Rural electricity networks need a fuse for each overhead spur line and pole transformer. A line worker must be able to see from the ground that it has operated, and renew it with an insulated stick. We need an outdoor drop-out fuse cutout: a single-pole expulsion fuse whose fuseholder falls open by itself when the link melts and hangs there, leaving a visible gap.

It hangs on a crossarm for decades in sun, rain and ice, often untouched for years. The worker lifts the holder out, fits a new link, hangs the holder back and thrusts it shut. Nothing else may reclose it. A portable loadbreak tool must have somewhere to hang. We expect to buy 20,000 a year.

It must fit what is already on the pole:
- The crossarm bracket has a level plate for two M12 or 1/2 inch bolts, 36 mm apart.
- Conductors end in lugs with a 10.5 mm hole.
- Links are 100 A type K to IEEE C37.42, with a 19 mm button head.

| Item | Target or limit |
|---|---|
| Continuous rating | 27 kV class, 100 A, 50 Hz |
| Impulse withstand | 125 kV |
| Breaking capacity | 5.3 kA symmetrical |
| Creepage, live parts to earthed mounting | at least 280 mm |
| Air gap when open | at least 250 mm |
| Steady pull on the link | at most 44 N |
| Holder length, lower pivot axis to top, as the holders already in service | 374 ± 3 mm |
| Clear opening for the stick, wherever it grips | at least 25 mm |
| Closing thrust of the stick | 200 N |
| Conductor weight | 100 N on each terminal |
| Size when closed | 550 high, 500 deep, 130 mm wide |
| Mass | at most 9 kg |

The designer's answer:

**What must happen with nobody there**

The difficult duty is one quick opening after years of stillness. The holder must unlatch, leave its top contact and fall, driven only by springs and weight. The link triggers this, yet it may carry only 44 N, and the blow of closing must not reach it. The other loads are modest: a 200 N thrust at the pull ring, 100 N of conductor on each terminal, and the recoil when gas leaves the tube during a fault. The brief gives no figure for the recoil, so I provide two stops for it.

**One insulator, held by its middle**

Both ends are live at some time, so both need insulating from the bracket. Two post insulators on a steel base would do it. A base 374 × 60 × 6 mm adds 1.06 kg and the extra end fitting about 0.2 kg, which uses up the whole 9 kg. One insulator with an earthed fitting in its middle needs no base.

I choose glazed porcelain, which sun and arc gas don't age. It is 384 mm long with a 64 mm core. Each half has five sheds of 108 mm and one of 90 mm. The lower half is the shorter: from band to live end there are 125 mm along the axis and 246 mm out and back over the sheds. Rounded edges take off about 40 mm, leaving roughly 330 mm of creepage. Steel inserts are cemented into three separate cavities, with scallops in their walls as keys.

**Leaning it so that it falls**

A plumb holder would have its weight only about 33 mm ahead of the pivot. Leaning the whole cutout 25° moves the middle of the holder about 109 mm ahead. A holder of about 1 kg then opens with 1.1 N·m instead of 0.3. The mounting tab is angled 25° from square to the insulator so that it still lies level.

**A toggle the link need not hold**

The cap sits in a socket 3 mm deep, so the holder must shorten before it can fall. It stands on a trunnion, joined by a toggle pin 8 mm ahead of the pivot and 37 mm above it. When the trunnion has turned 35°, that pin has sunk 11 mm, enough to draw the cap out even though the sprung contact follows it.

Two lower contacts push the trunnion with about 60 N each, 12.5 mm above the pivot: 1.5 N·m. The top spring adds about 0.4 N·m. If the link's leader held this alone, 25 mm from the toggle pin, it would carry about 75 N, which is too much. Instead a sprung flipper hooks a detent on the bottom ferrule, 32 mm below the toggle pin, and takes about 60 N there. The leader only holds the flipper up, against its spring and a small part of that force, and closing blows pass through detent and trunnion. When the link melts, a torsion spring throws the flipper, which frees the detent and pulls the leader out of the tube.

**Catching the top**

The worker aims from metres below. A hook of 8 mm rod opens 68 mm wide and narrows to a waist with 1.4 mm a side round the 34 mm ferrule. That centres the cap well within the 3.2 mm its socket can catch. The hook's upturned ends also hold the loadbreak tool.

The top contact is phosphor bronze, 1.2 × 30 mm, so 100 A gives 2.8 A/mm² in the free strip. A 2.2 mm stainless spring, 26 mm free and 18 mm fitted, pushes with about 84 N (10.5 N/mm × 8 mm). The strip's own stiffness should leave about 70 N at the cap. A steel hood backs the spring and sheds rain and ice.

The closed ferrule stops on a 32 × 5 mm support bar. It takes 185 N (200 × 308/333) at a lever of 56 mm, which is 78 MPa.

**Holding the bottom, then letting go**

A closed bearing would keep the pivot in place but stop the worker lifting the holder out. The hinge therefore has open pockets. Two lips reach over guard sectors on the trunnion with a 0.6 mm gap, and hold the pivot down from shut to about 110° of swing. The holder hangs at 144°, clear of the lips. Recoil goes into these lips first. A shoulder on the top ferrule, 2.5 mm below the support bar, is the second stop.

The lower contacts are hard copper, 1.2 × 11 mm, with stainless leaves behind them. They stand 39 mm apart, so the 35.2 mm bottom ferrule lifts out between them.

**The tube**

Filament-wound glass-epoxy, 28 mm outside, carries an arc-quenching liner with a 13 mm bore round the link's 10 mm sheath. Each ferrule is glued on and crossed by two pins lying in a groove of the tube 1 mm deep, as a second hold if the glue fails. What the pins alone can carry against the gas must be worked out before the breaking test. A brass cap clamps the link's button and closes the top, so the gas leaves downward.

**Making 20,000 a year**

- The insulator is turned from an extruded pug, cut green, glazed and fired, so its cavities are loose and the cement takes up the scatter.
- The centre insert is forged; the end inserts are rod, bent and flattened.
- Bar, terminals, contacts, leaves and flipper come from progressive dies: one thickness each, with bend radii. The hood is pressed.
- Hinge, ferrules and trunnion are investment cast in aluminium bronze, because pockets, lips, cams and eyes would otherwise be many joined pieces. Holes and threads are cut afterwards.
- The cap is turned.
- Carbon steel is hot-dip galvanised, after welding where there is a weld. Separable contacts are silvered; the terminals are tinned.

Bought parts are the link, M10 carriage bolts, nuts, conical washers, spring pins, rivets, the pivot pin and the M8 cable bolt.

**Order of assembly**

1. Cement the inserts into the porcelain in a jig.
2. Stack the bar with its welded hook, terminal, contact, spring and hood on the upper insert; drive two key pins, bolt a backing plate to the terminal, then bolt the stack.
3. Rivet the contacts into the hinge, then bolt it under the lower insert with its terminal and backing bracket.
4. Glue liner and ferrules to the tube and pin the ferrules.
5. Join the trunnion with the toggle pin, then slide the pivot pin through spring and flipper.
6. Fit link, cap and cable bolt, grease the moving contacts, hang the holder and close it.

**Check against the brief**

- 27 kV, 100 A: to be tested for temperature rise. The free lower contacts carry 3.8 A/mm².
- 125 kV impulse: to be tested.
- 5.3 kA breaking: to be tested, with the recoil on lips and toggle pin.
- Creepage: met, about 330 mm at the shorter, lower half, where 280 is asked.
- Open gap: met, over 280 mm from hinge to support bar, against 250.
- Falling open by itself after years untouched: missed. Greased, the drive is about six times the friction; dry, only about 1.2 times.
- Link pull: to be tested; I estimate 11 to 22 N.
- Holder length: met, 374 mm as drawn, with 3 mm either way for castings and tube.
- Stick openings: met, 32.5 mm in the pull ring and 28 mm in the lifting eye, for at least 25.
- Closing thrust and conductor weight: met. The highest stress is about 230 MPa, in the S355 mounting tab, which yields at 355.
- Size: met, about 470 high, 425 deep and 108 mm wide, within 550, 500 and 130.
- Mass: met, 7.75 kg of the 9 allowed.
- No reclosing but by the stick: met. The holder hangs 144° from shut, and a steady wind can't lift it past level.
- Decades of sun, rain and ice: not shown. The tube's paint needs a weathering test, and the force to break ice off the hinge and top contact must be worked out.
- Bracket, lugs and link: met, with 14 mm holes 36 mm apart, M10 studs and a seat for the 19 mm button. A bare conductor needs a lug or connector.

Two weak spots remain. Friction on the cams acts 12 mm from the pivot, almost the same lever as the contacts' push. Greased, at a coefficient near 0.15, the margin is ample. Dry, I estimate only about 1.2 times the friction, and a stall near a coefficient of 1.0, so grease is part of the service. But the cutout may go untouched for years, and a holder that stays shut after its link has melted looks sound from the ground and can burn under full voltage. Before release the cams and lower contacts must be reshaped to give the push a clearly longer lever than the friction. Raising the noses of the cams alone won't do: the free contact above them gets shorter and stiffer, so its push ends sooner, before the toggle pin has swung far enough forward for the top spring to take over. Cam profile and contact spring have to be worked out together, over the whole 35° that draws the cap out. Then the drop must be tested dry and the link's pull checked again, as it may rise. The model doesn't have this change yet. The copper contacts are also bent to about their yield. They need a stronger copper alloy, or steel leaves that take more of the push; then their force after many closings must be measured.

design.py (build123d, millimetres) builds the pieces and their assembly, and ends with product, the parts list, where each made piece names the folder of its shop programs. Its other words: bodies: what moves as one, the first standing still; joins: how the copies of a body hold; joints: a tree, each at 0 in the pose drawn; after: joints that move first; holds_by: the pair that keeps a setting, or hand, or load; stops: copies that meet at the end of a range; followers: pushed along until they touch; springs: their two ends; cables: drawn only; order: each copy with the way it comes from, and how far; show: about six seconds of the product at work; stands: false if it is held, hung or bolted down; mounted: what a wall, door or bench holds; in_place: wound, tied or threaded where it sits; limbs: a latch, tab or flap that bends as part of its piece; yearly: how many are made in a year; spec: the ratings, loads, sizes and flows of such a product; turn: leaves its place by turning; tools: tool points with their payload. Part 1 of 2:

FILE: design.py
"""Outdoor drop-out fuse cutout, 27 kV, 100 A. Sizes are given upright: z along the insulator from its middle, x toward the fuseholder."""
from math import cos, radians, sin, tan

from build123d import *


TILT, HEIGHT = 25, 267.9  # lean as mounted; height of the insulator's middle

# Insulator
END_Z, HEAD_D, HEAD_Z, CORE_D, BAND_D, BAND_Z = 192, 78, 151, 64, 87, 31
SHED_D, LAST_SHED_D, SHED_Z, SHED_PITCH, SHEDS, DROOP = 108, 90, 42, 19, 6, 2
SIDE_CAVITY_D, SIDE_MOUTH_X = 44, -37
END_CAVITY_D, END_CAVITY_L, SIDE_CAVITY_L, SLOT_ROOM = 42, 48, 54, 12
SCALLOPS, SCALLOP_R, SCALLOP_H, SCALLOP_DEPTH = 4, 8, 3, 35  # keys for the cement in each cavity's wall

# Inserts
ROD_D, FLAT_T, FLAT_W, FLAT_L = 18, 7.2, 35.3, 42
ELBOW_R, TAPER_L, FOOT_L = 22, 22, 12  # a flattened foot keys the rod in its cement
ARM_L, SHANK_L = ELBOW_R + TAPER_L + FLAT_L, ELBOW_R + TAPER_L + FOOT_L
TOP_SEAT, LOW_SEAT, BOLT_X = 184, -171.5, 72  # the inserts' outer faces, and their bolts
TOP_ARM_Z, LOW_ARM_Z = TOP_SEAT - FLAT_T / 2, LOW_SEAT + FLAT_T / 2
TAB_X, TAB_L, TAB_W, TAB_T, TAB_NECK = -69, 78, 32, 8, 13
TAB_HOLES, TAB_HOLE_D = (23, 59), 14  # for M12 or 1/2 inch crossarm bolts
CORRUGATIONS, CENTRE_SHANK_X, PADDLE_X, PADDLE_D = (-26, -14), 4, -2, 28  # keys against pull and twist

# Fasteners: DIN 603 M10 carriage bolts, DIN 6796 conical washers, ISO 4032 nuts, ISO 8752 pins
BOLT_HOLE_D, SQUARE, INSERT_BOLT_L, TERMINAL_BOLT_L, WASHER_T = 11, 11, 35, 30, 2.5
PIN_D, PIN_L, PIN_OFFSET, PIN_BOSS_D, REAR_BOSS_L, BRIDGE_X = 4, 24, 15, 9, 28, 18
GROOVE_R = 2.5  # the pins lie in ring grooves of the tube
KEY_D, KEY_L, KEYS, KEY_HOLE_D = 5, 18, [(-12, -8), (-12, 8)], 5.2  # two pins keep the upper stack in line; holes in steel leave room for zinc

# Fuseholder
PIVOT_X, PIVOT_Z, HOLDER_L, TUBE_X = 139, -203, 374, 172
CAP_TOP = PIVOT_Z + HOLDER_L
TUBE_D, FERRULE_D, SOCKET_D, BEAD = 28, 34, 28.3, 0.6
LINER_D, BORE_D, GLUE_GAP = 18, 13, 0.15
TUBE_Z, TUBE_L, TUBE_CHAMFER = -188, 320, 0.8
LOW_FERRULE_Z, LOW_FERRULE_H = -186, 41
TOP_FERRULE_Z, TOP_FERRULE_H, TOP_PIN_H = 105, 30, 13.5
SOCKET_L = TUBE_Z + TUBE_L - TOP_FERRULE_Z
COLLAR_D, COLLAR_H = 27, 36.5
NECK_D, NECK_PITCH, NECK_H, RELIEF_D, RELIEF_L = 24, 1.5, 50.5, 21.8, 3
RECOIL_X, RECOIL_W = 21, 16  # a shoulder under the support bar's end shares heavy recoil with the hinge's lips
RING_X, RING_D, RING_WIRE, RING_WEB, RING_RIB = 50.5, 38, 5.5, 4.5, 6.5
CAP_D, CAP_H, CAP_GRIP, CROWN_D, CROWN_TOP_D, CROWN_Z = 30, 27, 16, 21, 10.6, 20
BUTTON_D, BUTTON_T, SHEATH_D, SHEATH_L, LEADER_D, LEADER_DEPTH = 19, 2.5, 10, 120, 5, 10  # IEEE C37.42 button-head link
LINK_Z = TOP_FERRULE_Z + NECK_H
CAP_DEPTH = LINK_Z + BUTTON_T - (CAP_TOP - CAP_H)

# Toggle, measured from the pivot
SWING, HANG, FOLD, FLIP = 160, 144, 60, 70
PIVOT_D, PIVOT_L, TOGGLE_D, TOGGLE, TOGGLE_BOSS_D = 10, 80, 6, (8, 37), 13
PIVOT_GRIP, PIVOT_SLIP = 0.025, 0.05  # the pin slides through the near leg and is pressed into the far one
TOGGLE_HEAD_D, TOGGLE_HEAD_T = 10, 2
TOGGLE_STEP_D, TOGGLE_TAIL_D = 4.5, 7  # the pin's shoulder bears on the far arm, so peening can't pinch the trunnion
EYE, EYE_D, EYE_WALL, WINDOW_X, WINDOW = (-16, 29), 28, 5, -23, (12, 8)
BODY_W, FORK_W, CAMS_W, ARMS_W, SIDE_GAP = 18, 26, 60, 28, 0.5
HUB_R, HORN_R, HORN_ANGLE = 7, 20, 10
# The contacts bear on the cam's nose, as far above the pivot as behind it: they drive the drop harder than they can brake it.
# From 5 to 25 degrees of swing its heel carries the current on, for a loadbreak tool.
CAM_X, CAM = -12, [(-12.2, 14.2, 3), (-10.6, -3.5, 9), (-3.5, -5.8)]
GUARD_R, GUARD_W, GUARD_ANGLE = 18, 36, 145  # sectors under the hinge's lips keep the pivot seated until the holder hangs open
CABLE_SEAT, CABLE_BOLT_D, CABLE_BOLT_L, CABLE_GAP, CABLE_HOLE_L, LOOP_R = (-37, 8), 8, 16, 4, 19, 7
FORK_R, BUTT_X, ROOF_Z, LATCH_X, LATCH_Z = 9.5, 10.5, 14, 14, 3.5
FLIPPER_T, FLIPPER_W, FLIPPER_R, FLIPPER_Z, FLIPPER_HUB, FLIPPER_HOLE_D = 1.5, BODY_W - 2 * SIDE_GAP, 1.5, -11, 9, 10.5
TONGUE_X, TONGUE_L, TONGUE_ANGLE, NOTCH = 31, 14, 68, LEADER_D + 0.5
TORSION_WIRE, TORSION_R, TORSION_PITCH, TORSION_TURNS, LEG_ANGLES = 1.6, 6.5, 1.7, 6, (7, 38)

# Hinge, measured from the pivot
CHEEK_Y, CHEEK_WEB, CHEEK_RIM, SLOT_R, SLOT = 31, 5, 7.5, 5.35, (-0.2, 0.2)  # the springs press the pivot down and forward, under the prong's nose
PRONG_Z, NOSE_L, RECESS_R = 33, 3.5, 8
FLARE, FLARE_L = 2.5, 10  # the prongs lead the cams in
TAIL_X, TAIL_W, TAIL_T, TAIL_Z, SHOULDER_X = -84, 46, 5, 21, -50
SHELF_Y, SHELF_Z, SHELF_T, SHELF_X, LUG_Y, LUG_X = 14.5, 33, 5, -17, 21, -13
LIP_X, LIP_Y, LIP_Z, LIP_GAP = -10, 19, 20, 0.6
RIVET_D, RIVET_X, RIVET_PITCH = 3, -29.5, 9
FINGER_Y, FINGER_W, FINGER_T, LEAF_T, LEAF_R = 25, 11, 1.2, 0.8, 5  # the bottom ferrule lifts out between the contacts

# Strips: mid-lines run from the fixed end, with the origin under the fixing hole
STRIP_W, STRIP_END, KEYED_END, CORNER = 30, 14, 20, 2.5
BAR_T, BAR_W, BAR_SLOPE, BAR_KNEE_Z, HOOK_Z = 5, 32, 36, 144, 130
HOOK_D, HOOK_R, HOOK_RISE = 8, 10, 28
HOOK_ARM = [(0, 26), (28, 22), (56, 38)]  # back, waist and tip in plan: the waist centres the ferrule within 1.5, and so the cap in its socket
TERMINAL_T, TERMINAL_X, TOP_STUD_Z, LOW_STUD_Z, STUD_END = 3, 44.5, 221, -212, 21
BRACKET_T, TOE_L, TERMINAL_NOTCH_R, TAG_HOLE, TAG_H = 4, 17, 4.5, 5, 19.5
CONTACT_T, CONTACT_KNEE_X, CONTACT_SLOPE, TIP_X, TIP_L, TIP_ANGLE = 1.2, 68, 26, 118, 41, 40
DIMPLE_D, DIMPLE_H = 11, 3
HOOD_T, HOOD_W, HOOD_R, HOOD_H, HOOD_X, HOOD_DROP, HOOD_RAMP = 2, 42, 3, 14, 120, 6, (28, 78)
BUMP_R, BUMP_H, SPRING_D, SPRING_WIRE, SPRING_COILS, SPRING_FREE = 9, 3.8, 22, 2.2, 2.5, 26

TERMINAL_Z = TOP_SEAT + BAR_T
CONTACT_Z = TERMINAL_Z + TERMINAL_T
HOOD_Z = CONTACT_Z + CONTACT_T
LOW_TERMINAL_Z = LOW_SEAT - TAIL_T
BRACKET_Z = LOW_TERMINAL_Z - TERMINAL_T
HEAD_X = TERMINAL_X + TERMINAL_T + BRACKET_T  # the face under the studs' heads
SPRING_X, SPRING_Z = TUBE_X - BOLT_X, CAP_TOP - DIMPLE_H + CONTACT_T
SPRING_L = HOOD_Z - HOOD_DROP - SPRING_Z
BAR_FACE_X = TUBE_X - FERRULE_D / 2  # the closed holder stops on it
UP = (Align.CENTER, Align.CENTER, Align.MIN)
DOWN = (Align.CENTER, Align.CENTER, Align.MAX)


def polar(length, angle, start=(0, 0)):
    """The point (x, z) that far from start, the angle counted from +z toward +x."""
    return start[0] + length * sin(radians(angle)), start[1] + length * cos(radians(angle))


def turned(point, angle):
    """A point (x, z) after it has swung that far about the origin."""
    return polar(point[0], angle + 90, polar(point[1], angle))


def stepped(t, knee, slope):
    """The mid-line of a strip up to a knee that it slopes down to."""
    return [(-KEYED_END, t / 2), (knee[0] - (t / 2 - knee[1]) / tan(radians(slope)), t / 2), knee]


def angle_line(t, x, z):
    return [(-STRIP_END, t / 2), (x, t / 2), (x, z)]


# Each strip: mid-line, thickness, width, inside radius
BAR_X = BAR_FACE_X - BAR_T / 2 - BOLT_X
BAR = (stepped(BAR_T, (BAR_X, BAR_KNEE_Z - TOP_SEAT), BAR_SLOPE) + [(BAR_X, HOOK_Z - HOOK_D / 2 - TOP_SEAT)], BAR_T, BAR_W, 6)
TIP = (TIP_X, SPRING_Z - CONTACT_T / 2 - CONTACT_Z)
CONTACT = (stepped(CONTACT_T, (CONTACT_KNEE_X, TIP[1]), CONTACT_SLOPE) + [TIP, polar(TIP_L, 90 - TIP_ANGLE, TIP)], CONTACT_T, STRIP_W, 6)
UPRIGHT_X = BOLT_X - TERMINAL_X - TERMINAL_T / 2
TOP_STUD_H, LOW_STUD_H, BRACKET_STUD_H = TOP_STUD_Z - TERMINAL_Z, LOW_TERMINAL_Z - LOW_STUD_Z, BRACKET_Z - LOW_STUD_Z
TOP_TERMINAL = (angle_line(TERMINAL_T, UPRIGHT_X, TOP_STUD_H + STUD_END), TERMINAL_T, STRIP_W, 4)
LOW_TERMINAL = (angle_line(TERMINAL_T, UPRIGHT_X, LOW_STUD_H + STUD_END), TERMINAL_T, STRIP_W, 7)
BRACKET_X, TOE_Z = BOLT_X - HEAD_X + BRACKET_T / 2, BRACKET_STUD_H + STUD_END + BRACKET_T
BRACKET = (angle_line(BRACKET_T, BRACKET_X, TOE_Z) + [(BRACKET_X - TOE_L, TOE_Z)], BRACKET_T, STRIP_W, 4)
FINGER_X, FINGER_L, FINGER_END = CAM_X - RIVET_X, 33, RIVET_PITCH + 5
FINGER = ([(-FINGER_END, -FINGER_T / 2), (FINGER_X - FINGER_T / 2, -FINGER_T / 2), (FINGER_X - FINGER_T / 2, -FINGER_L)], FINGER_T, FINGER_W, LEAF_R + LEAF_T)
LEAF_X = FINGER_X - FINGER_T - LEAF_T / 2
LEAF = ([(-FINGER_END, -LEAF_T / 2), (LEAF_X, -LEAF_T / 2), (LEAF_X, FINGER_T - FINGER_L)], LEAF_T, FINGER_W, LEAF_R)
TONGUE_ROOT = (TONGUE_X, FLIPPER_Z + FLIPPER_T / 2)
TONGUE = ([(-FLIPPER_HUB, TONGUE_ROOT[1]), TONGUE_ROOT, polar(TONGUE_L, 90 - TONGUE_ANGLE, TONGUE_ROOT)], FLIPPER_T, FLIPPER_W - 2 * (FLIPPER_T + FLIPPER_R), 3)

# The flipper's side wall: hub, latch notch and shoulder, as (x, z, corner radius)
WALL = [(-FLIPPER_HUB, FLIPPER_HUB, 8.5), (5, FLIPPER_HUB, 4), (8, LATCH_Z - 0.1, 1), (LATCH_X + 0.2, LATCH_Z - 0.1, 0), (LATCH_X + 0.2, 7, 0.8), (18, 7, 1.5), (26, -5, 1.5)]
HOOK_SIDE = [*((x, y, 0) for x, y in HOOK_ARM), (*HOOK_ARM[-1], HOOK_RISE)]
HOOK = [(x, -y, z) for x, y, z in HOOK_SIDE[::-1]] + HOOK_SIDE
TORSION_WRAP = 360 * TORSION_TURNS + 180 - sum(LEG_ANGLES)
TORSION_L = TORSION_PITCH * TORSION_WRAP / 360
LEGS = [(z - (TORSION_R + TORSION_WIRE / 2) * cos(radians(a))) / sin(radians(a)) for z, a in zip((-FLIPPER_Z - FLIPPER_T, ROOF_Z), LEG_ANGLES)]
LEG_ROOTS = [polar(TORSION_R, 180 + LEG_ANGLES[0]), polar(TORSION_R, -LEG_ANGLES[1])]
LEG_TIPS = [polar(LEGS[0], 90 + LEG_ANGLES[0], LEG_ROOTS[0]), polar(LEGS[1], 90 - LEG_ANGLES[1], LEG_ROOTS[1])]


def rounded(corners):
    """A face from corners (u, v) or (u, v, radius)."""
    with BuildSketch(mode=Mode.PRIVATE) as outline:
        with BuildLine():
            Polyline([c[:2] for c in corners], close=True)
        make_face()
        for u, v, radius in [c for c in corners if c[2:] and c[2]]:
            fillet(outline.vertices().sort_by_distance((u, v, 0))[0], radius)
    return outline.sketch


def strip(line, t, width, radius, corner=CORNER):
    """A bent strip with rounded ends."""
    with BuildPart() as piece:
        with BuildSketch(Plane.XZ):
            with BuildLine():
                FilletPolyline(line, radius=radius + t / 2)
            trace(line_width=t)
        extrude(amount=width / 2, both=True)
        if corner:
            fillet([piece.edges().sort_by_distance((x, y, z))[0] for x, z in (line[0], line[-1]) for y in (-width / 2, width / 2)], corner)
    return piece.part


def tube(outside, inside, length):
    with BuildPart() as piece:
        Cylinder(outside / 2, length, align=UP)
        Hole(inside / 2)
    return piece.part


def cavity(d, length):
    """The room for cement under z = 0; scallops in its wall hold the plug against pull and twist."""
    with BuildPart() as room:
        Cylinder(d / 2, length, align=DOWN)
        with Locations((0, 0, -SCALLOP_DEPTH)), PolarLocations(d / 2 + SCALLOP_H - SCALLOP_R, SCALLOPS, 45):
            Sphere(SCALLOP_R, rotation=(0, 0, 180))
    return room.part


SIDE_MOUTH = Location((SIDE_MOUTH_X, 0, 0), (0, -90, 0))
ENDS = [Pos(0, 0, TOP_ARM_Z), Location((0, 0, LOW_ARM_Z), (180, 0, 0))]


def make_insulator():
    core, head, band = CORE_D / 2, HEAD_D / 2, BAND_D / 2

    def sheds(side):
        corners = []
        for k in range(SHEDS)[::side]:
            z, rim = side * (SHED_Z + k * SHED_PITCH) - DROOP, (SHED_D if k < SHEDS - 1 else LAST_SHED_D) / 2
            corners += [(core, z - 4.5, 2.5), (rim, z - 4, 3.5), (rim, z + 3, 3.5), (core, z + 6.5, 3)]
        return corners

    with BuildPart() as insulator:
        with BuildSketch(Plane.XZ):
            add(rounded([(0, -END_Z), (head, -END_Z, 10), (head, -HEAD_Z - 2, 4), (core, -HEAD_Z, 2), *sheds(-1),
                         (core, -BAND_Z, 2), (band, 4 - BAND_Z, 9), (band, BAND_Z - 4, 9), (core, BAND_Z, 2),
                         *sheds(1), (core, HEAD_Z, 2), (head, HEAD_Z + 2, 4), (head, END_Z, 10), (0, END_Z)]))
        revolve(axis=Axis.Z)
        with Locations(SIDE_MOUTH):
            Cylinder(SIDE_CAVITY_D / 2, band, align=UP, mode=Mode.SUBTRACT)
        add(SIDE_MOUTH * cavity(SIDE_CAVITY_D, SIDE_CAVITY_L), mode=Mode.SUBTRACT)
        for floor in [end * Pos(0, 0, -SLOT_ROOM) for end in ENDS]:
            with BuildSketch(Plane(floor)):  # the slot that the insert's arm leaves by
                SlotCenterPoint((head / 2, 0), (0, 0), END_CAVITY_D)
            extrude(amount=END_CAVITY_L, mode=Mode.SUBTRACT)
            add(floor * cavity(END_CAVITY_D, END_CAVITY_L), mode=Mode.SUBTRACT)
    return insulator.part


def flat_end(length):
    """A rod's end hammered flat, from z = 0 where it is round."""
    with BuildPart() as end:
        with BuildSketch():
            RectangleRounded(ROD_D + 0.1, ROD_D + 0.1, ROD_D / 2)
        with BuildSketch(Plane.XY.offset(TAPER_L)):
            RectangleRounded(FLAT_T, FLAT_W, 0.1)
        loft()
        extrude(end.faces().sort_by(Axis.Z)[-1], amount=length)
    return end.part


def make_end_insert():
    with BuildPart() as insert:
        with BuildSketch(Plane.XY.offset(-ELBOW_R)):
            Circle(ROD_D / 2)
        revolve(axis=Axis((ELBOW_R, 0, -ELBOW_R), (0, 1, 0)), revolution_arc=90)
        add(Location((ELBOW_R, 0, 0), (0, 90, 0)) * flat_end(FLAT_L))
        add(Location((0, 0, -ELBOW_R), (0, 180, 0)) * flat_end(FOOT_L))
        with Locations((BOLT_X, 0, 0)):
            Box(SQUARE, SQUARE, FLAT_T, mode=Mode.SUBTRACT)
            with Locations(KEYS):
                Hole(KEY_HOLE_D / 2)
    return insert.part


TAB = Pos(TAB_X, 0, 0) * Rot(0, -TILT, 0)  # the tab's middle plane, level when mounted


def centre_forging():
    r, neck_x = ROD_D / 2, TAB_X + TAB_NECK
    with BuildPart() as insert:
        with BuildSketch():
            grooves = [c for x in CORRUGATIONS for c in ((x - 4, r, 3), (x, r - 2.5, 3), (x + 4, r, 3))]
            add(rounded([(neck_x, 0), (neck_x, r), *grooves, (CENTRE_SHANK_X - 1.5, r, 3), (CENTRE_SHANK_X, 0)]))
        revolve(axis=Axis.X)
        with BuildSketch(Plane.XZ):  # paddle
            add(rounded([(PADDLE_X, -TAB_T / 2), (PADDLE_X + PADDLE_D / 2 - 0.5, -TAB_T / 2, 2), (PADDLE_X + PADDLE_D / 2, 0),
                         (PADDLE_X + PADDLE_D / 2 - 0.5, TAB_T / 2, 2), (PADDLE_X, TAB_T / 2)]))
        revolve(axis=Axis((PADDLE_X, 0, 0), (0, 0, 1)))
        with BuildSketch(Plane.YZ.offset(neck_x)):
            Circle(r)
        with BuildSketch(Plane.YZ.offset(TAB_X)) as section:
            SlotOverall(TAB_W, TAB_T / cos(radians(TILT)))
        loft()
        extrude(Plane.YZ.offset(TAB_X) * section.sketch_local, amount=TAB_L + 5, dir=(-cos(radians(TILT)), 0, -sin(radians(TILT))))
        with BuildSketch(Plane.XZ):  # the end is drafted to both dies
            end = polar(TAB_L, 270 - TILT, (TAB_X, 0))
            add(rounded([end, polar(12, 7, end), polar(30, 270, end), polar(12, 180 - TILT, end)]))
        extrude(amount=TAB_W, both=True, mode=Mode.SUBTRACT)
    return insert.part


def make_centre_insert():
    with BuildPart() as insert:
        add(centre_forging())
        with Locations([TAB * Pos(-s, 0, 0) for s in TAB_HOLES]):
            Cylinder(TAB_HOLE_D / 2, 2 * TAB_T, mode=Mode.SUBTRACT)
    return insert.part


def make_end_cement():
    insert = make_end_insert()
    with BuildPart() as cement:
        add(Pos(0, 0, -SLOT_ROOM) * cavity(END_CAVITY_D, END_CAVITY_L))
        add(insert, mode=Mode.SUBTRACT)
    return cement.part


def make_centre_cement():
    insert = centre_forging()
    with BuildPart() as cement:
        add(SIDE_MOUTH * cavity(SIDE_CAVITY_D, SIDE_CAVITY_L))
        add(insert, mode=Mode.SUBTRACT)
    return cement.part


def make_support_bar():
    with BuildPart() as bar:
        add(strip(*BAR))
        Hole(BOLT_HOLE_D / 2)
        with Locations(KEYS):
            Hole(KEY_HOLE_D / 2)
    return bar.part


def make_hook():
    with BuildPart() as hook:
        with BuildLine():
            FilletPolyline(HOOK, radius=HOOK_R)
        with BuildSketch(Plane(HOOK[0])):
            Circle(HOOK_D / 2)
        sweep()
        chamfer(hook.edges().filter_by(GeomType.CIRCLE).group_by(Axis.Z)[-1], 1)
    return hook.part


def make_top_contact():
    with BuildPart() as contact:
        add(strip(*CONTACT, corner=5))
        Hole(BOLT_HOLE_D / 2)
        with Locations(KEYS):
            Hole(KEY_D / 2)
        for z, mode in ((CONTACT_T / 2, Mode.ADD), (-CONTACT_T / 2, Mode.SUBTRACT)):  # socket for the cap, and seat for the spring
            with Locations((SPRING_X, 0, TIP[1] + z)):
                Cone(DIMPLE_D / 2 + DIMPLE_H, DIMPLE_D / 2, DIMPLE_H, align=UP, mode=mode)
    return contact.part


HOOD_LINE = [(-KEYED_END, 0), (HOOD_RAMP[0], 0), (HOOD_RAMP[1], -HOOD_DROP), (HOOD_X, -HOOD_DROP)]


def hood_form(out):
    """The solid under the hood's inner face (out = 0) or outer face (out = HOOD_T), longer and deeper than the hood."""
    (x0, z0), (x1, _), (x2, z2), (x3, _) = HOOD_LINE
    with BuildPart() as form:
        with BuildSketch(Plane.XZ):
            add(rounded([(x0 - 10, -40), (x3 + 10, -40), (x3 + 10, z2 + out), (x2, z2 + out, 150 - out), (x1, z0 + out, 150 + out), (x0 - 10, z0 + out)]))
        extrude(amount=HOOD_W / 2 - HOOD_T + out, both=True)
        fillet([e for e in form.edges() if abs(e.center().Y) > 1 and e.center().Z > -10], HOOD_R + out)
        with Locations((SPRING_X, 0, z2 + HOOD_T + BUMP_R - BUMP_H)):  # the bump that seats the spring
            Sphere(BUMP_R + HOOD_T - out, mode=Mode.SUBTRACT)
    return form.part


def make_hood():
    (x0, _), (x1, _), (x2, z2), (x3, _) = HOOD_LINE
    low = HOOD_T - HOOD_H
    with BuildPart() as hood:
        add(hood_form(HOOD_T))
        add(hood_form(0), mode=Mode.SUBTRACT)
        with BuildSketch(Plane.XZ):
            add(rounded([(x0, 5), (x0, -HOOD_R), (x0 + 4, low, 4), (x1, low), (x2, low + z2), (x3, low + z2, 5), (x3, 5)]))
        extrude(amount=HOOD_W, both=True, mode=Mode.INTERSECT)
        Hole(BOLT_HOLE_D / 2)
        with Locations(KEYS):
            Hole(KEY_HOLE_D / 2)
    return hood.part


def make_top_spring():
    return tube(SPRING_D, SPRING_D - 2 * SPRING_WIRE, SPRING_L)


def terminal(sizes, stud_h):
    with BuildPart() as piece:
        add(strip(*sizes))
        Hole(BOLT_HOLE_D / 2)
        with Locations((UPRIGHT_X, 0, stud_h)):
            Box(2 * TERMINAL_T, SQUARE, SQUARE, mode=Mode.SUBTRACT)
    return piece.part


def make_upper_terminal():
    with BuildPart() as piece:
        add(terminal(TOP_TERMINAL, TOP_STUD_H))
        with Locations([(-x, y) for x, y in KEYS]):
            Hole(KEY_D / 2)
    return piece.part


def make_lower_terminal():
    with BuildPart() as piece:
        add(terminal(LOW_TERMINAL, LOW_STUD_H))
        with Locations((UPRIGHT_X, 0, LOW_STUD_H + STUD_END)):
            Cylinder(TERMINAL_NOTCH_R, 2 * TERMINAL_T, rotation=(0, 90, 0), mode=Mode.SUBTRACT)
        with Locations((UPRIGHT_X, 0, TAG_H)):  # window for a connector's locating tag
            Box(2 * TERMINAL_T, TAG_HOLE, TAG_HOLE, mode=Mode.SUBTRACT)
    return piece.part


def make_clamp_plate():
    """Backs the upper terminal, so that the nut clamps a cable lug on solid metal."""
    with BuildPart() as plate:
        with BuildSketch():
            RectangleRounded(2 * STUD_END, STRIP_W, CORNER)
            Rectangle(SQUARE, SQUARE, mode=Mode.SUBTRACT)
        extrude(amount=BRACKET_T)
    return plate.part


def make_clamp_bracket():
    """Backs the lower terminal, so that the nut clamps a cable lug on solid metal."""
    with BuildPart() as bracket:
        add(strip(*BRACKET))
        Cylinder(BOLT_HOLE_D / 2, 2 * BRACKET_T, mode=Mode.SUBTRACT)
        with Locations((BRACKET_X, 0, BRACKET_STUD_H)):
            Box(2 * BRACKET_T, SQUARE, SQUARE, mode=Mode.SUBTRACT)
    return bracket.part


def prong_flare():
    """The room between the prongs' tips."""
    with BuildPart() as flare:
        with BuildSketch(Plane.YZ):
            with Locations((0, PRONG_Z - FLARE_L)):
                add(rounded([(-CHEEK_Y, 0), (CHEEK_Y, 0), (CHEEK_Y + 2 * FLARE, 2 * FLARE_L), (-CHEEK_Y - 2 * FLARE, 2 * FLARE_L)]))
        extrude(amount=PRONG_Z)
    return flare.part


def hinge_casting():
    seat, top, wall_x = LOW_SEAT - PIVOT_Z, SHELF_Z + SHELF_T, SHOULDER_X + 5
    stop, rear, front = HORN_ANGLE + SWING, polar(SLOT_R, -90 - TILT, SLOT), polar(SLOT_R, 90 - TILT, SLOT)  # the pocket stands plumb as mounted
    with BuildPart() as hinge:
        with BuildSketch(Plane.XZ.offset(CHEEK_Y)) as cheek:  # cheek with its pocket, prong and barbed lobe
            add(rounded([(wall_x, top), (-16, 40, 4), (*polar(16, -TILT, rear), 6), rear, front, (*polar(NOSE_L, -TILT, front), 3), (5, PRONG_Z, 2.2), (10.5, PRONG_Z, 2.2),
                         (14, 0, 10), (13, -7, 2), (17, -14, 4), (10, -24, 6), (-4, -24, 3), (-5.5, -19.5, 1.2), (-2, -19, 1), (-2, -16, 1), (-16, -8.5, 10), (wall_x, TAIL_Z)]))
            with Locations(SLOT):
                Circle(SLOT_R, mode=Mode.SUBTRACT)
        extrude(amount=CHEEK_RIM)
        with BuildSketch(Plane.XZ.offset(CHEEK_Y + CHEEK_WEB)):  # what lies between the ribs
            add(rounded([(-39, 45), (-39, 24, 4), (-17, 3, 2), (-21.5, 45)]))
            add(rounded([(-14, -20), (-3, -11, 3), (9, -11, 8), (20, -1), (20, -30), (-8, -30)]))
            add(rounded([(0, 5), (-RECESS_R, 1), (-RECESS_R, -RECESS_R, 7), (RECESS_R, -RECESS_R, 7), (7, PRONG_Z - 4), (0, PRONG_Z)]))
        extrude(amount=CHEEK_RIM, mode=Mode.SUBTRACT)
        chamfer(hinge.faces().sort_by(Axis.Y)[0].edges(), 0.8)
        add(prong_flare(), mode=Mode.SUBTRACT)
        with BuildSketch(Plane.XZ.offset(LUG_Y)):  # the lug that stops the horn and stiffens the cheek under the slot
            tip = polar(HORN_R + 1, stop)
            add(rounded([polar(11, stop), tip, (tip[0], -30), (-1, -30), (-1, -17.5), (LUG_X, -17.5), (LUG_X, -6.5), (-8, -5), (-3, -8.5)]))
            add(cheek.sketch_local, mode=Mode.INTERSECT)
        extrude(amount=CHEEK_Y - LUG_Y)
        with BuildSketch(Plane.XZ.offset(SHELF_Y)):  # shoulder, and shelf for a contact
            add(rounded([(SHOULDER_X, TAIL_Z, 1), (wall_x, TAIL_Z), (wall_x, SHELF_Z, 1.5), (SHELF_X, SHELF_Z), (SHELF_X, top, 1), (SHOULDER_X, top, 2)]))
        extrude(amount=CHEEK_Y + CHEEK_WEB - SHELF_Y)
        with BuildSketch(Plane.XZ.offset(SHELF_Y)):  # the lip over the trunnion's guard, which also takes the recoil
            add(rounded([(SHELF_X - 10, top - 1), (LIP_X - 3, 13), (LIP_X, 13), (LIP_X, LIP_Z, 3), (SHELF_X, top - 1)]))
            Circle(GUARD_R + LIP_GAP, mode=Mode.SUBTRACT)
        extrude(amount=LIP_Y - SHELF_Y)
        mirror(about=Plane.XZ)
        with BuildSketch(Plane.XZ) as tail:
            add(rounded([(TAIL_X, TAIL_Z, 2), (SHOULDER_X + 1, TAIL_Z), (SHOULDER_X + 1, seat + 3), (-70, seat + 3, 1), (-72, seat), (TAIL_X, seat, 1)]))
        extrude(amount=TAIL_W / 2, both=True)
        for z, width, align in ((seat, FLAT_W + 1.2, UP), (seat - TAIL_T, STRIP_W + 1.2, DOWN)):  # channels key the insert and the terminal
            for end, w in ((SHOULDER_X, width), (wall_x, 2 * SHELF_Y)):
                with BuildSketch(Plane.YZ.offset(end)):
                    with Locations((0, z)):
                        RectangleRounded(w, 10, 0.5, align=align[1:])
                extrude(amount=TAIL_X - end, mode=Mode.SUBTRACT)
    return hinge.part


RIVETS = [(x, y) for y in (-FINGER_Y, FINGER_Y) for x in (RIVET_X, RIVET_X - RIVET_PITCH)]


def make_hinge():
    with BuildPart() as hinge:
        add(hinge_casting())
        with Locations((BOLT_X - PIVOT_X, 0, SHELF_Z)):
            Hole(BOLT_HOLE_D / 2)
        with Locations([(x, y, SHELF_Z) for x, y in RIVETS]):
            Hole(RIVET_D / 2 + 0.05)
    return hinge.part


def riveted_strip(sizes):
    with BuildPart() as piece:
        add(strip(*sizes))
        with Locations((0, 0), (-RIVET_PITCH, 0)):
            Hole(RIVET_D / 2 + 0.05)
    return piece.part


def make_lower_contact():
    return riveted_strip(FINGER)


def make_backup_leaf():
    return riveted_strip(LEAF)


def pin_places(z):
    """The two pins that pass a ferrule, tangent to the floor of the tube's groove."""
    return [Location((x, 0, z), (90, 0, 0)) for x in (-PIN_OFFSET, PIN_OFFSET)]


LOW_PIN_H = PIVOT_Z + TOGGLE[1] - LOW_FERRULE_Z
TUBE_PINS = (LOW_FERRULE_Z + LOW_PIN_H - TUBE_Z, TOP_FERRULE_Z + TOP_PIN_H - TUBE_Z)
GROOVE_D = 2 * PIN_OFFSET - PIN_D


def make_tube():
    with BuildPart() as piece:
        add(tube(TUBE_D, LINER_D, TUBE_L))
        chamfer(piece.edges().filter_by(GeomType.CIRCLE).group_by(SortBy.RADIUS)[-1], TUBE_CHAMFER)
        with Locations([(0, 0, z) for z in TUBE_PINS]):
            Torus(GROOVE_D / 2 + GROOVE_R, GROOVE_R, mode=Mode.SUBTRACT)
    return piece.part


def make_liner():
    return tube(LINER_D - 2 * GLUE_GAP, BORE_D, TUBE_L)


def top_ferrule_casting(neck_d=NECK_D + 2, neck_h=NECK_H + 1):
    r = FERRULE_D / 2
    with BuildPart() as ferrule:
        with BuildSketch(Plane.XZ):
            add(rounded([(0, 0), (r + BEAD, 0, 0.5), (r + BEAD, 3), (r, 4), (r, TOP_FERRULE_H, 3), (COLLAR_D / 2, COLLAR_H), (neck_d / 2, COLLAR_H), (neck_d / 2, neck_h), (0, neck_h)]))
        revolve(axis=Axis.Z)
        with Locations((RING_X, 0, 0)):
            Torus(RING_D / 2, RING_WIRE / 2, rotation=(90, 0, 0))
        with BuildSketch(Plane.XZ):  # web from the body to the ring
            add(rounded([(r - 2, 2), (RING_X - RING_D / 2, 2), (RING_X - 10, 12), (RING_X - 13, 15), (RING_X - 15, 19, 4), (r - 2, TOP_FERRULE_H + 2)]))
            with Locations((RING_X, 0)):
                Circle(RING_D / 2, mode=Mode.SUBTRACT)
        extrude(amount=RING_WEB / 2, both=True)
        with BuildSketch(Plane.XZ):  # rib on the web's front edge
            SlotCenterPoint((RING_X - 17, 10.5), (RING_X - 15.5, 16), 3.5)
        extrude(amount=RING_RIB / 2, both=True)
        for place, length in zip(pin_places(TOP_PIN_H), (REAR_BOSS_L, PIN_L)):
            with Locations(place):
                Cylinder(PIN_BOSS_D / 2, length)
        with BuildSketch(Plane.XZ):  # recoil shoulder
            top = TOP_PIN_H + PIN_BOSS_D / 2 + 0.5
            add(rounded([(-PIN_OFFSET, top), (-RECOIL_X, top, 0.8), (-RECOIL_X, TOP_PIN_H, 3), (-PIN_OFFSET, top - PIN_BOSS_D - 2)]))
        extrude(amount=RECOIL_W / 2, both=True)
        Cylinder(SOCKET_D / 2, SOCKET_L, align=UP, mode=Mode.SUBTRACT)
        fillet(ferrule.edges().sort_by_distance((0, SOCKET_D / 2, SOCKET_L))[0], 0.5)
    return ferrule.part


def make_top_ferrule():
    with BuildPart() as ferrule:
        add(top_ferrule_casting(NECK_D, NECK_H))
        chamfer(ferrule.edges().sort_by(Axis.Z)[-1], 1)
        with BuildSketch(Plane.XZ):  # thread relief
            with Locations((RELIEF_D / 2, COLLAR_H)):
                Rectangle(NECK_D, RELIEF_L, align=Align.MIN)
        revolve(axis=Axis.Z, mode=Mode.SUBTRACT)
        Hole(BORE_D / 2)
        with Locations(pin_places(TOP_PIN_H)):
            Hole(PIN_D / 2)
    return ferrule.part


TO_PIVOT = Pos(PIVOT_X - TUBE_X, 0, PIVOT_Z - LOW_FERRULE_Z)  # the pivot, seen from the bottom ferrule


def bottom_ferrule_casting():
    r, h, reach = FERRULE_D / 2, LOW_FERRULE_H, TUBE_X - PIVOT_X
    side = Plane(TO_PIVOT.position, x_dir=(1, 0, 0), z_dir=(0, -1, 0))
    with BuildPart() as ferrule:
        with BuildSketch(Plane.XZ):
            add(rounded([(0, 0), (r + BEAD, 0, 0.5), (r + BEAD, 3), (r, 4), (r, h - 4), (r + BEAD, h - 3), (r + BEAD, h, 0.5), (0, h)]))
        revolve(axis=Axis.Z)
        with BuildSketch(side.offset(BODY_W / 2 + SIDE_GAP)):  # arm for the toggle pin
            with Locations(TOGGLE):
                Circle(TOGGLE_BOSS_D / 2)
                Rectangle(reach - TOGGLE[0] - 8, TOGGLE_BOSS_D, align=(Align.MIN, Align.CENTER))
        extrude(amount=(ARMS_W - BODY_W) / 2 - SIDE_GAP)
        fillet(ferrule.faces().filter_by_position(Axis.Y, -ARMS_W / 2 - 0.01, -ARMS_W / 2 + 0.01).edges().filter_by(lambda e: e.center().X < -r), 1)
        mirror(about=Plane.XZ)
        with Locations((-BRIDGE_X, 0, LOW_PIN_H)):  # bridge round the rear pin
            Box(r, BODY_W + 2, TOGGLE_BOSS_D, align=(Align.MIN, Align.CENTER, Align.CENTER))
        with BuildSketch(side):  # detent: it butts on the trunnion, and the flipper hooks its lip
            add(rounded([(BUTT_X, LATCH_Z, 0.8), (LATCH_X, LATCH_Z), (LATCH_X, 14, 3), (21, 18), (21, 24), (BUTT_X, 24, 2)]))
        extrude(amount=BODY_W / 2, both=True)
        with Locations(pin_places(LOW_PIN_H)[1]):
            Cylinder(PIN_BOSS_D / 2, PIN_L)
        Hole(SOCKET_D / 2)
    return ferrule.part


def make_bottom_ferrule():
    with BuildPart() as ferrule:
        add(bottom_ferrule_casting())
        with Locations(pin_places(LOW_PIN_H)):
            Hole(PIN_D / 2)
        with Locations(TO_PIVOT * Location((TOGGLE[0], 0, TOGGLE[1]), (90, 0, 0))):
            Hole(TOGGLE_STEP_D / 2 + 0.05)
            Cylinder(TOGGLE_D / 2 + 0.05, ARMS_W, align=UP, mode=Mode.SUBTRACT)
    return ferrule.part


CAP_OUTSIDE = [(CAP_D / 2 - 0.8, 0), (CAP_D / 2, 0.8), (CAP_D / 2, CAP_GRIP), (CROWN_D / 2, CROWN_Z), (CROWN_D / 2, CAP_H - (CROWN_D - CROWN_TOP_D) / 2), (CROWN_TOP_D / 2, CAP_H)]


def make_cap():
    r, relief = NECK_D / 2, CAP_DEPTH - RELIEF_L
    with BuildPart() as cap:
        with BuildSketch(Plane.XZ):
            add(rounded([*CAP_OUTSIDE, (0, CAP_H), (0, CAP_DEPTH), (r + 0.2, CAP_DEPTH), (r + 0.2, relief), (r, relief), (r, 0)]))
        revolve(axis=Axis.Z)
    return cap.part


def trunnion_casting():
    seat_x, seat_z = CABLE_SEAT
    butt = polar(TUBE_X - BRIDGE_X - PIVOT_X - TOGGLE[0], 90 - FOLD, TOGGLE)  # where the folded ferrule lands
    anvil = [turned((-FLIPPER_HUB, z), FLIP) for z in (FLIPPER_Z - 1.2, -4.5)]
    with BuildPart() as trunnion:
        with BuildSketch(Plane.XZ):
            with Locations(EYE):
                Circle(EYE_D / 2 + EYE_WALL)
            with Locations(TOGGLE):
                Circle(TOGGLE_BOSS_D / 2 - 0.3)
            add(rounded([EYE, TOGGLE, polar(3, -FOLD, butt), polar(9, -FOLD, butt), polar(EYE_D / 2 + EYE_WALL, 20, EYE)]))
            add(rounded([(seat_x, seat_z + 10, 2), (seat_x, seat_z - 8, 2), (-17, -7, 2), *anvil, (-2, ROOF_Z, 2), (BUTT_X, ROOF_Z, 0.8), (BUTT_X, TOGGLE[1]), EYE]))
        extrude(amount=BODY_W / 2, both=True)
        with BuildSketch(Plane.XZ.offset(BODY_W / 2)):  # the fork that the flipper turns in
            add(rounded([(-FORK_R, 0), (FORK_R, 0), (FORK_R, 22, 4), (-16, 22), (-16, 9, 4)]))
            Circle(FORK_R)
        extrude(amount=(FORK_W - BODY_W) / 2)
        with BuildSketch(Plane.XZ.offset(BODY_W / 2)):  # hub, contact cam, and the horn that stops the swing
            Circle(HUB_R)
            add(rounded([(0, 0), polar(HORN_R, HORN_ANGLE), polar(HORN_R, HORN_ANGLE - 15), *CAM]))
        extrude(amount=(CAMS_W - BODY_W) / 2)
        chamfer(trunnion.faces().sort_by(Axis.Y)[0].edges(), 1)
        with BuildSketch(Plane.XZ.offset(BODY_W / 2)):  # guard
            add(rounded([(0, 0), *(polar(2 * GUARD_R, -a) for a in (0, GUARD_ANGLE / 2, GUARD_ANGLE))]))
            Circle(GUARD_R, mode=Mode.INTERSECT)
        extrude(amount=(GUARD_W - BODY_W) / 2)
        mirror(about=Plane.XZ)
        with BuildSketch(Plane.XZ):  # lifting eye, and the cored pivot bore
            Circle(PIVOT_D / 2 - 0.5)
            with Locations(EYE):
                Circle(EYE_D / 2)
        extrude(amount=CAMS_W, both=True, mode=Mode.SUBTRACT)
        with BuildSketch(Plane.XY.offset(EYE[1])):  # window for the stick's prong
            with Locations((WINDOW_X, 0)):
                SlotOverall(*WINDOW)
        extrude(amount=EYE_D, mode=Mode.SUBTRACT)
    return trunnion.part


def make_trunnion():
    with BuildPart() as trunnion:
        add(trunnion_casting())
        for (x, z), d in (((0, 0), PIVOT_D - PIVOT_GRIP), (TOGGLE, TOGGLE_D + 0.2)):
            with Locations(Location((x, 0, z), (90, 0, 0))):
                Hole(d / 2)
        Cylinder((PIVOT_D + PIVOT_SLIP) / 2, CAMS_W, rotation=(90, 0, 0), align=UP, mode=Mode.SUBTRACT)
        with Locations(Location((CABLE_SEAT[0], 0, CABLE_SEAT[1]), (0, -90, 0))):
            Hole(CABLE_BOLT_D / 2, CABLE_HOLE_L)
    return trunnion.part


TOGGLE_SHANK_L = (ARMS_W + BODY_W) / 2 + SIDE_GAP


def toggle_blank(length):
    with BuildPart() as pin:
        Cylinder(TOGGLE_HEAD_D / 2, TOGGLE_HEAD_T, align=UP)
        fillet(pin.edges().sort_by(Axis.Z)[-1], 0.5)
        Cylinder(TOGGLE_D / 2, TOGGLE_SHANK_L, align=DOWN)
        Cylinder(TOGGLE_STEP_D / 2, length, align=DOWN)
    return pin.part


def make_toggle_pin():
    with BuildPart() as pin:
        add(toggle_blank(ARMS_W))
        with Locations((0, 0, -ARMS_W)):  # peened over
            Cylinder(TOGGLE_TAIL_D / 2, TOGGLE_HEAD_T, align=DOWN)
    return pin.part


def make_flipper():
    line, t, web_w, _ = TONGUE
    wall_z, wall_x = FLIPPER_Z + t + FLIPPER_R, WALL[-1][0]
    with BuildPart() as flipper:
        with BuildSketch(Plane.XZ.offset(FLIPPER_W / 2 - t)):
            add(rounded([(-FLIPPER_HUB, wall_z), *WALL, (wall_x, wall_z)]))
            Circle(FLIPPER_HOLE_D / 2, mode=Mode.SUBTRACT)
        extrude(amount=t)
        revolve(flipper.faces().filter_by_position(Axis.Z, wall_z - 0.01, wall_z + 0.01), Axis((0, -web_w / 2, wall_z), (1, 0, 0)), 90)
        mirror(about=Plane.XZ)
        add(strip(*TONGUE, corner=0))
        with BuildSketch(Location((line[-1][0], 0, line[-1][1]), (0, -TONGUE_ANGLE, 0))):  # the notch that the leader lies in
            SlotOverall(2 * NOTCH, NOTCH)
        extrude(amount=t, both=True, mode=Mode.SUBTRACT)
    return flipper.part


def make_flipper_spring():
    (root_x, root_z), y = LEG_ROOTS[0], TORSION_L / 2
    with BuildPart() as spring:
        with BuildLine() as line:
            add(Helix(TORSION_PITCH, TORSION_L, TORSION_R, mode=Mode.PRIVATE).moved(Plane((0, -y, 0), x_dir=(root_x, 0, root_z), z_dir=(0, 1, 0)).location))
        coil = line.edges()[0]
        with BuildSketch(Plane(coil @ 0, z_dir=coil % 0)):
            Circle(TORSION_WIRE / 2)
        sweep(is_frenet=True)
        for end, (x0, z0), (x1, z1), length in zip(spring.faces().filter_by(GeomType.PLANE).sort_by(Axis.Y), LEG_ROOTS, LEG_TIPS, LEGS):
            extrude(end, amount=length, dir=Vector(x1 - x0, 0, z1 - z0).normalized())
    return spring.part


def make_fuse_link():
    """Button head and sheath; element, strain wire and the leader's sleeve lie inside."""
    with BuildPart() as link:
        Cylinder(BUTTON_D / 2, BUTTON_T, align=UP)
        fillet(link.edges().filter_by(GeomType.CIRCLE), 0.5)
        Cylinder(SHEATH_D / 2, SHEATH_L, align=DOWN)
        with Locations((0, 0, -SHEATH_L)):
            Cylinder(LEADER_D / 2, LEADER_DEPTH, align=UP, mode=Mode.SUBTRACT)
    return link.part


def make_leader_end():
    # The last turn of the stranded leader, squashed under the cable bolt's flange
    with BuildPart() as turn:
        with BuildSketch(Plane.XZ):
            with Locations((LOOP_R, CABLE_GAP / 2)):
                SlotOverall(LEADER_D + 0.4, CABLE_GAP - 0.1)
        revolve(axis=Axis.Z, revolution_arc=270)
    return turn.part


def make_carriage_bolt(length):
    """DIN 603 M10."""
    with BuildPart() as bolt:
        with BuildSketch(Plane.XZ):
            with BuildLine():
                RadiusArc((0, 5), (12, 0), 16.9)
                Polyline((12, 0), (5, 0), (5, 0.9 - length), (4.1, -length), (0, -length), (0, 5))
            make_face()
        revolve(axis=Axis.Z)
        Box(10, 10, 6, align=DOWN)
    return bolt.part


def make_nut():
    """ISO 4032 M10."""
    with BuildPart() as nut:
        with BuildSketch():
            RegularPolygon(8, 6, major_radius=False)
        extrude(amount=8.4)
        with BuildSketch(Plane.XZ):
            add(rounded([(5, 0), (8, 0), (9.3, 1), (9.3, 7.4), (8, 8.4), (5, 8.4)]))
        revolve(axis=Axis.Z, mode=Mode.INTERSECT)
    return nut.part


def make_lock_washer():
    """DIN 6796 M10, pressed flat."""
    return tube(23, 10.5, WASHER_T)


def make_cable_bolt():
    """DIN 6921 M8."""
    with BuildPart() as bolt:
        with BuildSketch():
            RegularPolygon(6.5, 6, major_radius=False)
        extrude(amount=8.1)
        Cone(20.2, 6.2, 8.1, align=UP, mode=Mode.INTERSECT)
        with BuildSketch(Plane.XZ):
            r = CABLE_BOLT_D / 2
            add(rounded([(0, 2.3), (6.4, 2.3), (9, 1.2), (9, 0), (r, 0), (r, 1 - CABLE_BOLT_L), (r - 0.9, -CABLE_BOLT_L), (0, -CABLE_BOLT_L)]))
        revolve(axis=Axis.Z)
    return bolt.part


def make_spring_pin(d, length):
    """ISO 8752."""
    with BuildPart() as pin:
        Cylinder(d / 2, length)
        chamfer(pin.edges().filter_by(GeomType.CIRCLE), 0.4)
        Hole(0.3 * d)
        with Locations((0, -d / 2, 0)):
            Box(0.5, d, length, mode=Mode.SUBTRACT)
    return pin.part


def make_pivot_pin():
    """ISO 2338."""
    with BuildPart() as pin:
        Cylinder(PIVOT_D / 2, PIVOT_L, align=UP)
        chamfer(pin.edges().filter_by(GeomType.CIRCLE), 1)
    return pin.part


RIVET_GRIP = SHELF_T + FINGER_T + LEAF_T


def make_rivet():
    r, h, dome = 2.6, 1.8, 2.8
    with BuildPart() as rivet:
        with BuildSketch(Plane.XZ):
            with BuildLine():
                Polyline((r, 0), (RIVET_D / 2, 0), (RIVET_D / 2, -RIVET_GRIP), (r, -RIVET_GRIP))
                RadiusArc((r, -RIVET_GRIP), (0, -RIVET_GRIP - h), dome)
                Line((0, -RIVET_GRIP - h), (0, h))
                RadiusArc((0, h), (r, 0), dome)
            make_face()
        revolve(axis=Axis.Z)
    return rivet.part

MOUNT = Location((0, 0, HEIGHT), (0, TILT, 0))
PIVOT = MOUNT * Pos(PIVOT_X, 0, PIVOT_Z)
ON_TUBE = MOUNT * Pos(TUBE_X, 0, 0)
ON_BOLT = MOUNT * Pos(BOLT_X, 0, 0)

if __name__ == "__main__":
    end_insert, end_cement, nut, washer, pin = make_end_insert(), make_end_cement(), make_nut(), make_lock_washer(), make_spring_pin(PIN_D, PIN_L)
    insert_bolt, terminal_bolt = make_carriage_bolt(INSERT_BOLT_L), make_carriage_bolt(TERMINAL_BOLT_L)
    lower_contact, leaf, rivet, key_pin = make_lower_contact(), make_backup_leaf(), make_rivet(), make_spring_pin(KEY_D, KEY_L)
    ends = [MOUNT * end for end in ENDS]
    shelves = [PIVOT * Pos(RIVET_X, y, SHELF_Z) for y in (-FINGER_Y, FINGER_Y)]
    studs = [MOUNT * Location((HEAD_X, 0, z), (0, 90, 0)) for z in (TOP_STUD_Z, LOW_STUD_Z)]
    nut_seats = [ON_BOLT * Pos(0, 0, HOOD_Z + HOOD_T), ON_BOLT * Location((0, 0, BRACKET_Z - BRACKET_T), (180, 0, 0)),
                 *[stud * Location((0, 0, TERMINAL_X - HEAD_X), (180, 0, 0)) for stud in studs]]
    assembly = Compound(children=[
        MOUNT * make_insulator(),  # Insulator-1
        MOUNT * make_centre_insert(),  # Centre insert-1
        MOUNT * make_centre_cement(),  # Centre cement-1
        *[end * end_insert for end in ends],  # End insert
        *[end * end_cement for end in ends],  # End cement
        ON_BOLT * Pos(0, 0, TOP_SEAT) * make_support_bar(),  # Support bar-1
        MOUNT * Pos(BAR_FACE_X - BAR_T - HOOK_D / 2, 0, HOOK_Z) * make_hook(),  # Hook-1
        ON_BOLT * Location((0, 0, TERMINAL_Z), (0, 0, 180)) * make_upper_terminal(),  # Upper terminal-1
        ON_BOLT * Pos(0, 0, CONTACT_Z) * make_top_contact(),  # Top contact-1
        ON_TUBE * Pos(0, 0, SPRING_Z) * make_top_spring(),  # Top spring-1
        ON_BOLT * Pos(0, 0, HOOD_Z) * make_hood(),  # Hood-1
        *[ON_BOLT * Pos(x, y, HOOD_Z + HOOD_T - KEY_L / 2) * key_pin for x, y in KEYS],  # Key pin
        studs[0] * Rot(180, 0, 0) * make_clamp_plate(),  # Clamp plate-1
        PIVOT * make_hinge(),  # Hinge-1
        *[shelf * lower_contact for shelf in shelves],  # Lower contact
        *[shelf * Pos(0, 0, -FINGER_T) * leaf for shelf in shelves],  # Backup leaf
        *[PIVOT * Pos(x, y, SHELF_Z + SHELF_T) * rivet for x, y in RIVETS],  # Rivet
        ON_BOLT * Location((0, 0, LOW_TERMINAL_Z), (0, 180, 0)) * make_lower_terminal(),  # Lower terminal-1
        ON_BOLT * Location((0, 0, BRACKET_Z), (0, 180, 0)) * make_clamp_bracket(),  # Clamp bracket-1
        *[end * Location((BOLT_X, 0, -FLAT_T / 2), (180, 0, 0)) * insert_bolt for end in ends],  # Insert bolt
        *[stud * terminal_bolt for stud in studs],  # Terminal bolt
        *[seat * washer for seat in nut_seats],  # Lock washer
        *[seat * Pos(0, 0, WASHER_T) * nut for seat in nut_seats],  # Nut
        ON_TUBE * Pos(0, 0, TUBE_Z) * make_tube(),  # Tube-1
        ON_TUBE * Pos(0, 0, TUBE_Z) * make_liner(),  # Liner-1
        ON_TUBE * Pos(0, 0, TOP_FERRULE_Z) * make_top_ferrule(),  # Top ferrule-1
        ON_TUBE * Pos(0, 0, LOW_FERRULE_Z) * make_bottom_ferrule(),  # Bottom ferrule-1
        *[ON_TUBE * place * pin for z in TUBE_PINS for place in pin_places(TUBE_Z + z)],  # Ferrule pin
        ON_TUBE * Pos(0, 0, CAP_TOP - CAP_H) * make_cap(),  # Cap-1
        ON_TUBE * Pos(0, 0, LINK_Z) * make_fuse_link(),  # Fuse link-1
        PIVOT * make_trunnion(),  # Trunnion-1
        PIVOT * Location((0, PIVOT_L / 2, 0), (90, 0, 0)) * make_pivot_pin(),  # Pivot pin-1
        PIVOT * Location((TOGGLE[0], -ARMS_W / 2, TOGGLE[1]), (90, 0, 0)) * make_toggle_pin(),  # Toggle pin-1
        PIVOT * Location((CABLE_SEAT[0] - CABLE_GAP, 0, CABLE_SEAT[1]), (0, -90, 0)) * make_cable_bolt(),  # Cable bolt-1
        PIVOT * Location((CABLE_SEAT[0], 0, CABLE_SEAT[1]), (0, -90, 90)) * make_leader_end(),  # Leader end-1
        PIVOT * make_flipper(),  # Flipper-1
        PIVOT * make_flipper_spring(),  # Flipper spring-1
    ])


def at(x, y, z, frame=MOUNT):
    return list((frame * Pos(x, y, z)).position)


def way(x, y, z):
    return at(x, y, z, Rot(0, TILT, 0))


def made(name, material, finish, **more):
    return {name: {"folder": name.lower().replace(" ", "_"), "material": material, "finish": finish, **more}}


def thread(male, d, pitch, start, end):
    return [{"male": male, "d": d, "pitch": pitch, "from": start, "to": end}]


def carriage_bolt(length):
    return {"bought": f"carriage bolt M10 x {length}, DIN 603, class 8.8, hot-dip galvanised", "material": "zinc steel", "finish": "zinc steel",
            "threads": thread(True, 10, 1.5, [0, 0, -length], [0, 0, -9])}


def put(*copies, come=(0, 0, 1), travel=60, **more):
    return {"put": list(copies), "from": way(*come), "travel": travel, **more}


def copies(name, *numbers):
    return [f"{name}-{n}" for n in numbers]


ABOVE, BELOW, FRONT, BACK, NEAR = (0, 0, 1), (0, 0, -1), (1, 0, 0), (-1, 0, 0), (0, -1, 0)
STEEL, STRONG_STEEL, COPPER, BRONZE, ZINC = "mild steel S235", "structural steel S355", "copper ETP", "bronze CuAl10", "zinc steel"  # the bronze is CuAl10Fe5Ni5
CAST = "#bfa785 bronze"
CABLE_X = CABLE_SEAT[0] - CABLE_GAP / 2
UNDER_Z = FLIPPER_Z - LEADER_D / 2

product = {
    "name": "Outdoor drop-out fuse cutout, 27 kV 100 A",
    "yearly": 20000,
    "pieces": {
        **made("Insulator", "porcelain", "#bcc4d4 glaze"),
        **made("Centre insert", STRONG_STEEL, ZINC),
        **made("End insert", STRONG_STEEL, ZINC),
        **made("Centre cement", "cement", "#2c2c36 paint"),
        **made("End cement", "cement", "#2c2c36 paint"),
        **made("Support bar", STRONG_STEEL, ZINC),
        **made("Hook", STRONG_STEEL, ZINC),
        **made("Hood", STEEL, ZINC),
        **made("Top contact", "phosphor bronze", "silver"),
        **made("Top spring", "stainless steel 304", "stainless steel"),
        **made("Upper terminal", COPPER, "tin"),
        **made("Lower terminal", COPPER, "tin"),
        **made("Clamp plate", STEEL, ZINC),
        **made("Clamp bracket", STEEL, ZINC),
        **made("Hinge", BRONZE, CAST),
        **made("Lower contact", COPPER, "silver"),  # hard rolled, R290
        **made("Backup leaf", "stainless spring steel 301", "stainless steel", flexible=True),
        **made("Tube", "filament-wound GRP", "#8f9bc4 paint"),
        **made("Liner", "insulation winding", "#50505a plastic"),  # polyester fibre in epoxy
        **made("Top ferrule", BRONZE, CAST, threads=thread(True, NECK_D, NECK_PITCH, [0, 0, COLLAR_H + RELIEF_L], [0, 0, NECK_H])),
        **made("Bottom ferrule", BRONZE, CAST),
        **made("Cap", "brass C360", "silver", threads=thread(False, NECK_D, NECK_PITCH, [0, 0, 0], [0, 0, CAP_DEPTH - RELIEF_L])),
        **made("Trunnion", BRONZE, "silver"),
        **made("Toggle pin", "stainless steel 304", "stainless steel", set=True),
        **made("Flipper", "stainless steel 304", "blackened steel"),
        **made("Flipper spring", "stainless spring steel 301", "stainless steel", flexible=True),
        "Fuse link": {"bought": "expulsion fuse link 100 A type K, 27 kV, IEEE C37.42, 19 mm button head, with strain wire and arc-quenching sheath",
                      "material": "copper", "finish": "tin", "grams": 35},
        "Leader end": {"bought": "stranded tinned copper rope, 6 AWG (13 mm2)", "material": "copper", "finish": "tin"},
        "Insert bolt": carriage_bolt(INSERT_BOLT_L),
        "Terminal bolt": carriage_bolt(TERMINAL_BOLT_L),
        "Lock washer": {"bought": "conical spring washer M10, DIN 6796, 10.5 x 23 x 2.5", "material": ZINC, "finish": ZINC},
        "Nut": {"bought": "ISO4032 M10", "finish": ZINC},
        "Rivet": {"bought": f"RIVET {RIVET_D}x{RIVET_GRIP:g}", "material": "copper", "finish": "tin"},
        "Ferrule pin": {"bought": f"slotted spring pin ISO 8752 {PIN_D} x {PIN_L}, stainless", "material": "stainless steel", "finish": "stainless steel"},
        "Key pin": {"bought": f"slotted spring pin ISO 8752 {KEY_D} x {KEY_L}, stainless", "material": "stainless steel", "finish": "stainless steel"},
        "Pivot pin": {"bought": f"ISO2338 {PIVOT_D}x{PIVOT_L}", "material": "stainless steel", "finish": "stainless steel"},
        "Cable bolt": {"bought": "hex flange bolt M8 x 16, DIN 6921, stainless", "material": "stainless steel", "finish": "stainless steel",
                       "threads": thread(True, CABLE_BOLT_D, 1.25, [0, 0, -CABLE_BOLT_L], [0, 0, 0])},
    },
